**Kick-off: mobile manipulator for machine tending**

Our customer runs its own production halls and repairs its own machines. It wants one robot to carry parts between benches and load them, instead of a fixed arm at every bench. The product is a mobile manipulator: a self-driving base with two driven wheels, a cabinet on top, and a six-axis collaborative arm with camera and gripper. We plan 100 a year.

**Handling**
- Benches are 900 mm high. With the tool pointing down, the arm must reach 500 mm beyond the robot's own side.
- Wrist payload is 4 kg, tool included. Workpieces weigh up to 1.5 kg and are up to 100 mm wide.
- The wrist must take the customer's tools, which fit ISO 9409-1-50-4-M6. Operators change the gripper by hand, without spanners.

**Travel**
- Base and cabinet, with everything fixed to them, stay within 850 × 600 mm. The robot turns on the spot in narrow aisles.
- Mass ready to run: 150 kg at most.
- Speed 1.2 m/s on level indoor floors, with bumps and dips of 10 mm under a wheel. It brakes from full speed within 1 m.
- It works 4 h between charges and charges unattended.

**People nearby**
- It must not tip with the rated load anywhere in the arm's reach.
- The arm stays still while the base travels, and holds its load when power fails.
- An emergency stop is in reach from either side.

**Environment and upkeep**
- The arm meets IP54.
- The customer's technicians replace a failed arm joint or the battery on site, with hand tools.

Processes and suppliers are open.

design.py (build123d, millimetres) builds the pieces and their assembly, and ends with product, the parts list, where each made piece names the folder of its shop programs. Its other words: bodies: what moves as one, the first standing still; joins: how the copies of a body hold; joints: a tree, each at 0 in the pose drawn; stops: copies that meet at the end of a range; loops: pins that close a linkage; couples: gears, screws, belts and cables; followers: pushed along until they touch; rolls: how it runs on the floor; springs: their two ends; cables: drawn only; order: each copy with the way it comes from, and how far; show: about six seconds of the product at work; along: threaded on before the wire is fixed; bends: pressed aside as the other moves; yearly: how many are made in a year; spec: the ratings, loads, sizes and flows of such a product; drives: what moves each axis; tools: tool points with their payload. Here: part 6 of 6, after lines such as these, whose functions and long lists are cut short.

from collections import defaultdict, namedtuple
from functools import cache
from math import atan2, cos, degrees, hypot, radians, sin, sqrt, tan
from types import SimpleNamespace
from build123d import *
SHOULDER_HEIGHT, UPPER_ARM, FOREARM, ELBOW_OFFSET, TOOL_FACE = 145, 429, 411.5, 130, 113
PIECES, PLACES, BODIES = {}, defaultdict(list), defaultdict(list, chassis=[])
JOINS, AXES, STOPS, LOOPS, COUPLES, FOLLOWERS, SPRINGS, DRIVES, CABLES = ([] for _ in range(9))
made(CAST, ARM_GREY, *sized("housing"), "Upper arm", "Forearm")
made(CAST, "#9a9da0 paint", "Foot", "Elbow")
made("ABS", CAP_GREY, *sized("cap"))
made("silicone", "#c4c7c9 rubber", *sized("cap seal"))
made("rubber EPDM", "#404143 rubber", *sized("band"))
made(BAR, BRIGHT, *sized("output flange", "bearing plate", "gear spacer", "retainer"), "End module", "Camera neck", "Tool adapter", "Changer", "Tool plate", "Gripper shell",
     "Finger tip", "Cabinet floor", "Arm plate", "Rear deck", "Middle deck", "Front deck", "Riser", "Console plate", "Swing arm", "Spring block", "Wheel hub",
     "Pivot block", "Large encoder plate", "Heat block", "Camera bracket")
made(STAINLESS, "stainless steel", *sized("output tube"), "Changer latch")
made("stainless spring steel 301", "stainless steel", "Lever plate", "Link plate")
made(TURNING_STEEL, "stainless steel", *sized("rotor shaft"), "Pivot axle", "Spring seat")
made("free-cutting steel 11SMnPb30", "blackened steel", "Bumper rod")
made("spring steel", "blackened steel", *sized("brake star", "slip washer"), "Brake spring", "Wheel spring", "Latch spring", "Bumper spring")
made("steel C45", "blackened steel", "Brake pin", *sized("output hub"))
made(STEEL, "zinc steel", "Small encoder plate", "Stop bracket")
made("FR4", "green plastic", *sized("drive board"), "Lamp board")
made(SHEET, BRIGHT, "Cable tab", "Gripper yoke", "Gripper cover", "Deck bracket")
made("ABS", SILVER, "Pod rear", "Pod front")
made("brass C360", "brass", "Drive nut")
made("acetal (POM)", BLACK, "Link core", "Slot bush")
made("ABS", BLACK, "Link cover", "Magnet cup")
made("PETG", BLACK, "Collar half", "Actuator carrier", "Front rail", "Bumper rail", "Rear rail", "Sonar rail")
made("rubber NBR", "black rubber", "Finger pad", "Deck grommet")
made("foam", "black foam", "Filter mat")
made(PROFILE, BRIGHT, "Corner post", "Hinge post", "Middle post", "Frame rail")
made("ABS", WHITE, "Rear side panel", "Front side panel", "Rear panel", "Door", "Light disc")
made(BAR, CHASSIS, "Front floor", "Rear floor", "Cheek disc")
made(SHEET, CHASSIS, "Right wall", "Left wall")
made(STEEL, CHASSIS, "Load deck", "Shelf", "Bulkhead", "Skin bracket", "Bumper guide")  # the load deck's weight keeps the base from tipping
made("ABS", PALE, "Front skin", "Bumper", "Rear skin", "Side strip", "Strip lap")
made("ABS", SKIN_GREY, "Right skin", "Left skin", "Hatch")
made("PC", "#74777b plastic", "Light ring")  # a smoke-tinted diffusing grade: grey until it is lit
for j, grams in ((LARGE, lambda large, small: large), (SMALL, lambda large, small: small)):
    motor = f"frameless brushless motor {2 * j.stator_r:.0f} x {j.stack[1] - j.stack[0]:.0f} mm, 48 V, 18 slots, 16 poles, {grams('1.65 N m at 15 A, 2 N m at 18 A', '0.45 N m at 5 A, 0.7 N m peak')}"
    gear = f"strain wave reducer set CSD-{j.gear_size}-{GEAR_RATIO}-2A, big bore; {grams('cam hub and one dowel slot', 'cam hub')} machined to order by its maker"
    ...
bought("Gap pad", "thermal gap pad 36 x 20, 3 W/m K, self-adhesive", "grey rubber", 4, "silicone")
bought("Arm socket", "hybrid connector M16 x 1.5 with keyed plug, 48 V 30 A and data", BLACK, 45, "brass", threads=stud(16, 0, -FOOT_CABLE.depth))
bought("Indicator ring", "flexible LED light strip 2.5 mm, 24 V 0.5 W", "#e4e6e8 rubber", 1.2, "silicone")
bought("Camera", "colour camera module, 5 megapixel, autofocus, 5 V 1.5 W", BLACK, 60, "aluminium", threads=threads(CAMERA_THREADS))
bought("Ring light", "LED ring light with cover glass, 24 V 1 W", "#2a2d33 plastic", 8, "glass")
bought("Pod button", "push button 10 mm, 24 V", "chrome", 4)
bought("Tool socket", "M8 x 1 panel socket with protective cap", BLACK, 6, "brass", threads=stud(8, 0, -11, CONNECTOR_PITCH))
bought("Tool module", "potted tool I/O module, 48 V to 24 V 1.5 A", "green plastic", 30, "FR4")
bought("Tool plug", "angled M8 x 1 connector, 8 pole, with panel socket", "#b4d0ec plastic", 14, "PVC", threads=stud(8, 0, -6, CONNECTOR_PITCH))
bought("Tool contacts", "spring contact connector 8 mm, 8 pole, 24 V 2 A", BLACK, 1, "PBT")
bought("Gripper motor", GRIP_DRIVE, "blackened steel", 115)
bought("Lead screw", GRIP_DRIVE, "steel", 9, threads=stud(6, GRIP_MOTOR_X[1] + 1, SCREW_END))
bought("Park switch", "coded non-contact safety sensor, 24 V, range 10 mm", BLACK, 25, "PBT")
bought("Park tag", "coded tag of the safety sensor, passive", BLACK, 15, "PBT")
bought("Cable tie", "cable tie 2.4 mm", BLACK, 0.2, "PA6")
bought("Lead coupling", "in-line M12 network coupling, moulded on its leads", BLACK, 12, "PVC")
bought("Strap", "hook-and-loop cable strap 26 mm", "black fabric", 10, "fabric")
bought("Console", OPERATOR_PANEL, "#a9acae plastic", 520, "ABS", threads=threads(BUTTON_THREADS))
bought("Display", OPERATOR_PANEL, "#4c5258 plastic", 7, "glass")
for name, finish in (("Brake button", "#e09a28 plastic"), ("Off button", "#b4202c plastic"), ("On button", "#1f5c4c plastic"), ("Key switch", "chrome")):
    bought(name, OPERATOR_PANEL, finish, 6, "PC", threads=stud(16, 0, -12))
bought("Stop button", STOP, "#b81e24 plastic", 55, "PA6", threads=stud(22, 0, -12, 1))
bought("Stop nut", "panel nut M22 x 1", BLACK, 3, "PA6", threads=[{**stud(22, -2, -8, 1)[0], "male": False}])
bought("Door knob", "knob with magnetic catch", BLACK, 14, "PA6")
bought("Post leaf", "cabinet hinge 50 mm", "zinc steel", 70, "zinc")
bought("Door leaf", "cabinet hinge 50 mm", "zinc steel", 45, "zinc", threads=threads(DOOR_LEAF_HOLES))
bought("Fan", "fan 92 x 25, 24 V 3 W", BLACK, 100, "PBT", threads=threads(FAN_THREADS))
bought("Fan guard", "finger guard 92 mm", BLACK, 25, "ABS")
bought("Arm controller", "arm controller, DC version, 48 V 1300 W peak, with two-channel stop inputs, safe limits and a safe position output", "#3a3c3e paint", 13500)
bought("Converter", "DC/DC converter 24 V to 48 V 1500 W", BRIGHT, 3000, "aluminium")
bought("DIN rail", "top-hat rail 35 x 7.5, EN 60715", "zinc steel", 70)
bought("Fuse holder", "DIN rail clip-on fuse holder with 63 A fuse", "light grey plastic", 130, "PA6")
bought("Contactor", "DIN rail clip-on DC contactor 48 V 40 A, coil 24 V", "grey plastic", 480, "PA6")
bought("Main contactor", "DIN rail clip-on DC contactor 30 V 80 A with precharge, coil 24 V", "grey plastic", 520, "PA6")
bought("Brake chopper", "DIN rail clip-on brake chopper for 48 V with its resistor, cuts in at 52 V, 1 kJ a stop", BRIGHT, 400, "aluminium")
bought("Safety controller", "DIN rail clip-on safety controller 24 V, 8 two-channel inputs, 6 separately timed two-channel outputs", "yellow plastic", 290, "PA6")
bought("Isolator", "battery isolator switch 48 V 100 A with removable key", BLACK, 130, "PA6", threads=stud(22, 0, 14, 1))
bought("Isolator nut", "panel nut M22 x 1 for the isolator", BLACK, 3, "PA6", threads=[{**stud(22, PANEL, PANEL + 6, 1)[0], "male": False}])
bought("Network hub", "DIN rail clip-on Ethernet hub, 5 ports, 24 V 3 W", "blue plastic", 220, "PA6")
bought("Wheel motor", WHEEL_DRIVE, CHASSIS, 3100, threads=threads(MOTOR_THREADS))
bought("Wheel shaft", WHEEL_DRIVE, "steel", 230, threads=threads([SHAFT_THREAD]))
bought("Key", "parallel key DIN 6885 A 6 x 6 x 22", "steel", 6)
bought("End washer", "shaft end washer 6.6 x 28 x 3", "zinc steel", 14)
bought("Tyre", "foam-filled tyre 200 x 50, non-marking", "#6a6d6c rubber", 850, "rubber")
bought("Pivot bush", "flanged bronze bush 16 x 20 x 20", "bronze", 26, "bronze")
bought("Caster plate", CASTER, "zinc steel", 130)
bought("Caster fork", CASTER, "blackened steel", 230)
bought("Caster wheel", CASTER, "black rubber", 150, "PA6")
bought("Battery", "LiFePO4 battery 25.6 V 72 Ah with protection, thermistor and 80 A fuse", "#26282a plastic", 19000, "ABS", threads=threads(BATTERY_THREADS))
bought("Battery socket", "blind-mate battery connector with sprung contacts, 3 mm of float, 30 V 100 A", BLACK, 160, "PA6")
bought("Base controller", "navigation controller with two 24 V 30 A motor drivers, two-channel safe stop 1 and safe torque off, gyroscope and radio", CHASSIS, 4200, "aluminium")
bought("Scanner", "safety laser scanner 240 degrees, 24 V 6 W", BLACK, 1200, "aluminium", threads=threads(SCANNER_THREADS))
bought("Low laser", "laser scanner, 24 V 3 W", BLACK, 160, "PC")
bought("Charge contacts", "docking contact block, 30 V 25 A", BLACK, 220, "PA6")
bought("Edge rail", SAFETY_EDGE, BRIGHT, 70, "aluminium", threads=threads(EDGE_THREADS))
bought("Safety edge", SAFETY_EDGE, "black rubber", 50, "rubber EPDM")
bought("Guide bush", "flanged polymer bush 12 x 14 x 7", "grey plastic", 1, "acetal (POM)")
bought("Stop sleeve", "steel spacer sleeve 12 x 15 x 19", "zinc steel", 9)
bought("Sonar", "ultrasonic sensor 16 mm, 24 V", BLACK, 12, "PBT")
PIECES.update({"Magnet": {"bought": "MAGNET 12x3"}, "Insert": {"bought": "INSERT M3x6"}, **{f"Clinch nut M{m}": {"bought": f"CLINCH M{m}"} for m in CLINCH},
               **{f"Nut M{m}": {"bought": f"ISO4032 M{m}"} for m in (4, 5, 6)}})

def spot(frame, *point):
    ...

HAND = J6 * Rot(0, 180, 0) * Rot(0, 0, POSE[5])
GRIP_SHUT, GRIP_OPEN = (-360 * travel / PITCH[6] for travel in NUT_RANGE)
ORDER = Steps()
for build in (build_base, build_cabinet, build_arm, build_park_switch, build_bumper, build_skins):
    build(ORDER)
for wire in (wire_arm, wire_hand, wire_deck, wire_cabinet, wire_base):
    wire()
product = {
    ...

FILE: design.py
    "pieces": PIECES, "bodies": BODIES, "joins": JOINS, "joints": AXES, "stops": STOPS, "loops": LOOPS, "couples": COUPLES,
    "followers": FOLLOWERS, "bends": [["Safety edge-1", "Bumper rail-1"]], "springs": SPRINGS, "drives": DRIVES, "order": ORDER,
    "rolls": {"along": [1, 0, 0], "wheels": [["right wheel", "Tyre-1"], ["left wheel", "Tyre-2"], *([f"caster wheel {k}", f"Caster wheel-{k}"] for k in range(1, 5))]},
    "tools": [{"on": "End module-1", "at": spot(HAND, 0, 0, TOOL_FACE), "payload_kg": 4}],
    # Rails
    #   25.6 V, 80 A: battery -> socket -> isolator -> base controller (2 x 25 A peak to the wheels), and -> 63 A fuse -> main contactor -> converter.
    #     The battery is charged from the contacts at 18 A. Off drops the 24 V rail, and with it the main contactor.
    #   48 V, 27 A peak: converter -> contactor 1 -> contactor 2 -> arm controller and brake chopper -> foot -> drive boards J1 to J6 in a chain -> tool module.
    #   24 V, 5 A: base controller -> scanners, sonars, lamp boards, operator panel, safety controller, hub, arm controller's logic; arm controller -> fan, tool cable (1.5 A).
    #   12 V and 3.3 V: made by two step-down converters on each drive board, for gate drivers, controller and read heads. 5 V: made on each lamp board.
    # Drivers and inputs
    #   Joint motors, brake solenoids and both read heads: their joint's drive board, each by leads of its own; 18 A peak (small: 8 A).
    #   Wheel motors with their brakes and encoders: base controller, one hybrid cable each.
    #   Gripper motor: its built-in driver, by the outer tool cable and the changer's plug and spring contacts.
    #   Camera, ring light, buttons, sockets: tool module; the images go to the foot by a coaxial line of their own.
    #   Safety controller, two channels each. In: the three stop buttons in series, park switch, scanner, safety edge, and the arm's "all six joints parked and still".
    #     Out: emergency stop and safeguard stop to the arm controller by a lead of their own; arm contactors; the wheels' safe stop 1 and safe torque off.
    #     Stop button: emergency stop and safe stop 1 drop at once, and all drives brake under power. The contactors open after 0.5 s,
    #       the wheels' torque goes off after 1.2 s, and the brakes set. The On button resets it.
    #     Travel: the wheels are enabled only by park switch and "parked" together, and all that time the safeguard stop holds the arm.
    #     Scanner or safety edge: safe stop 1 of the wheels, and safeguard stop of the arm.
    "cables": CABLES,
    "show": [{"move": {"J1": -18, "J2": -49, "J3": 70, "J4": 52}, "seconds": 1},
             {"move": {"roll": 400}, "seconds": 1.2},
             {"move": {"J2": 25, "J3": 15, "J4": 44.5, "J5": 8, "J6": -12, "grip": GRIP_OPEN}, "seconds": 1.8},
             {"move": {"J2": 38, "J3": 18, "J4": 28.5}, "seconds": 0.8},
             {"move": {"grip": GRIP_OPEN / 3}, "seconds": 1},
             {"move": {"J1": 100, "J2": 5, "J3": 20, "J4": 59.5, "J5": 40, "J6": 90}, "seconds": 1.6},
             {"move": {"grip": GRIP_OPEN}, "seconds": 1},
             {"move": {"J1": 0, "J2": 0, "J3": 0, "J4": 0, "J5": 0, "J6": 0, "grip": 0}, "seconds": 1.8}],
    # Nominal masses: base 71.7 kg, arm 22.6 kg, gripper 0.8 kg; the filled cabinet is estimated at 40 kg.
    "spec": {"grams": 135100, "volts": 25.6, "watts": 1300, "mates": [["End module-1", "PCD 50"]],
             "work": [{"drive": "grip", "by": "motor", "out": "grip nut", "travel": 16, "newtons": 340, "rated": 300}]},
}
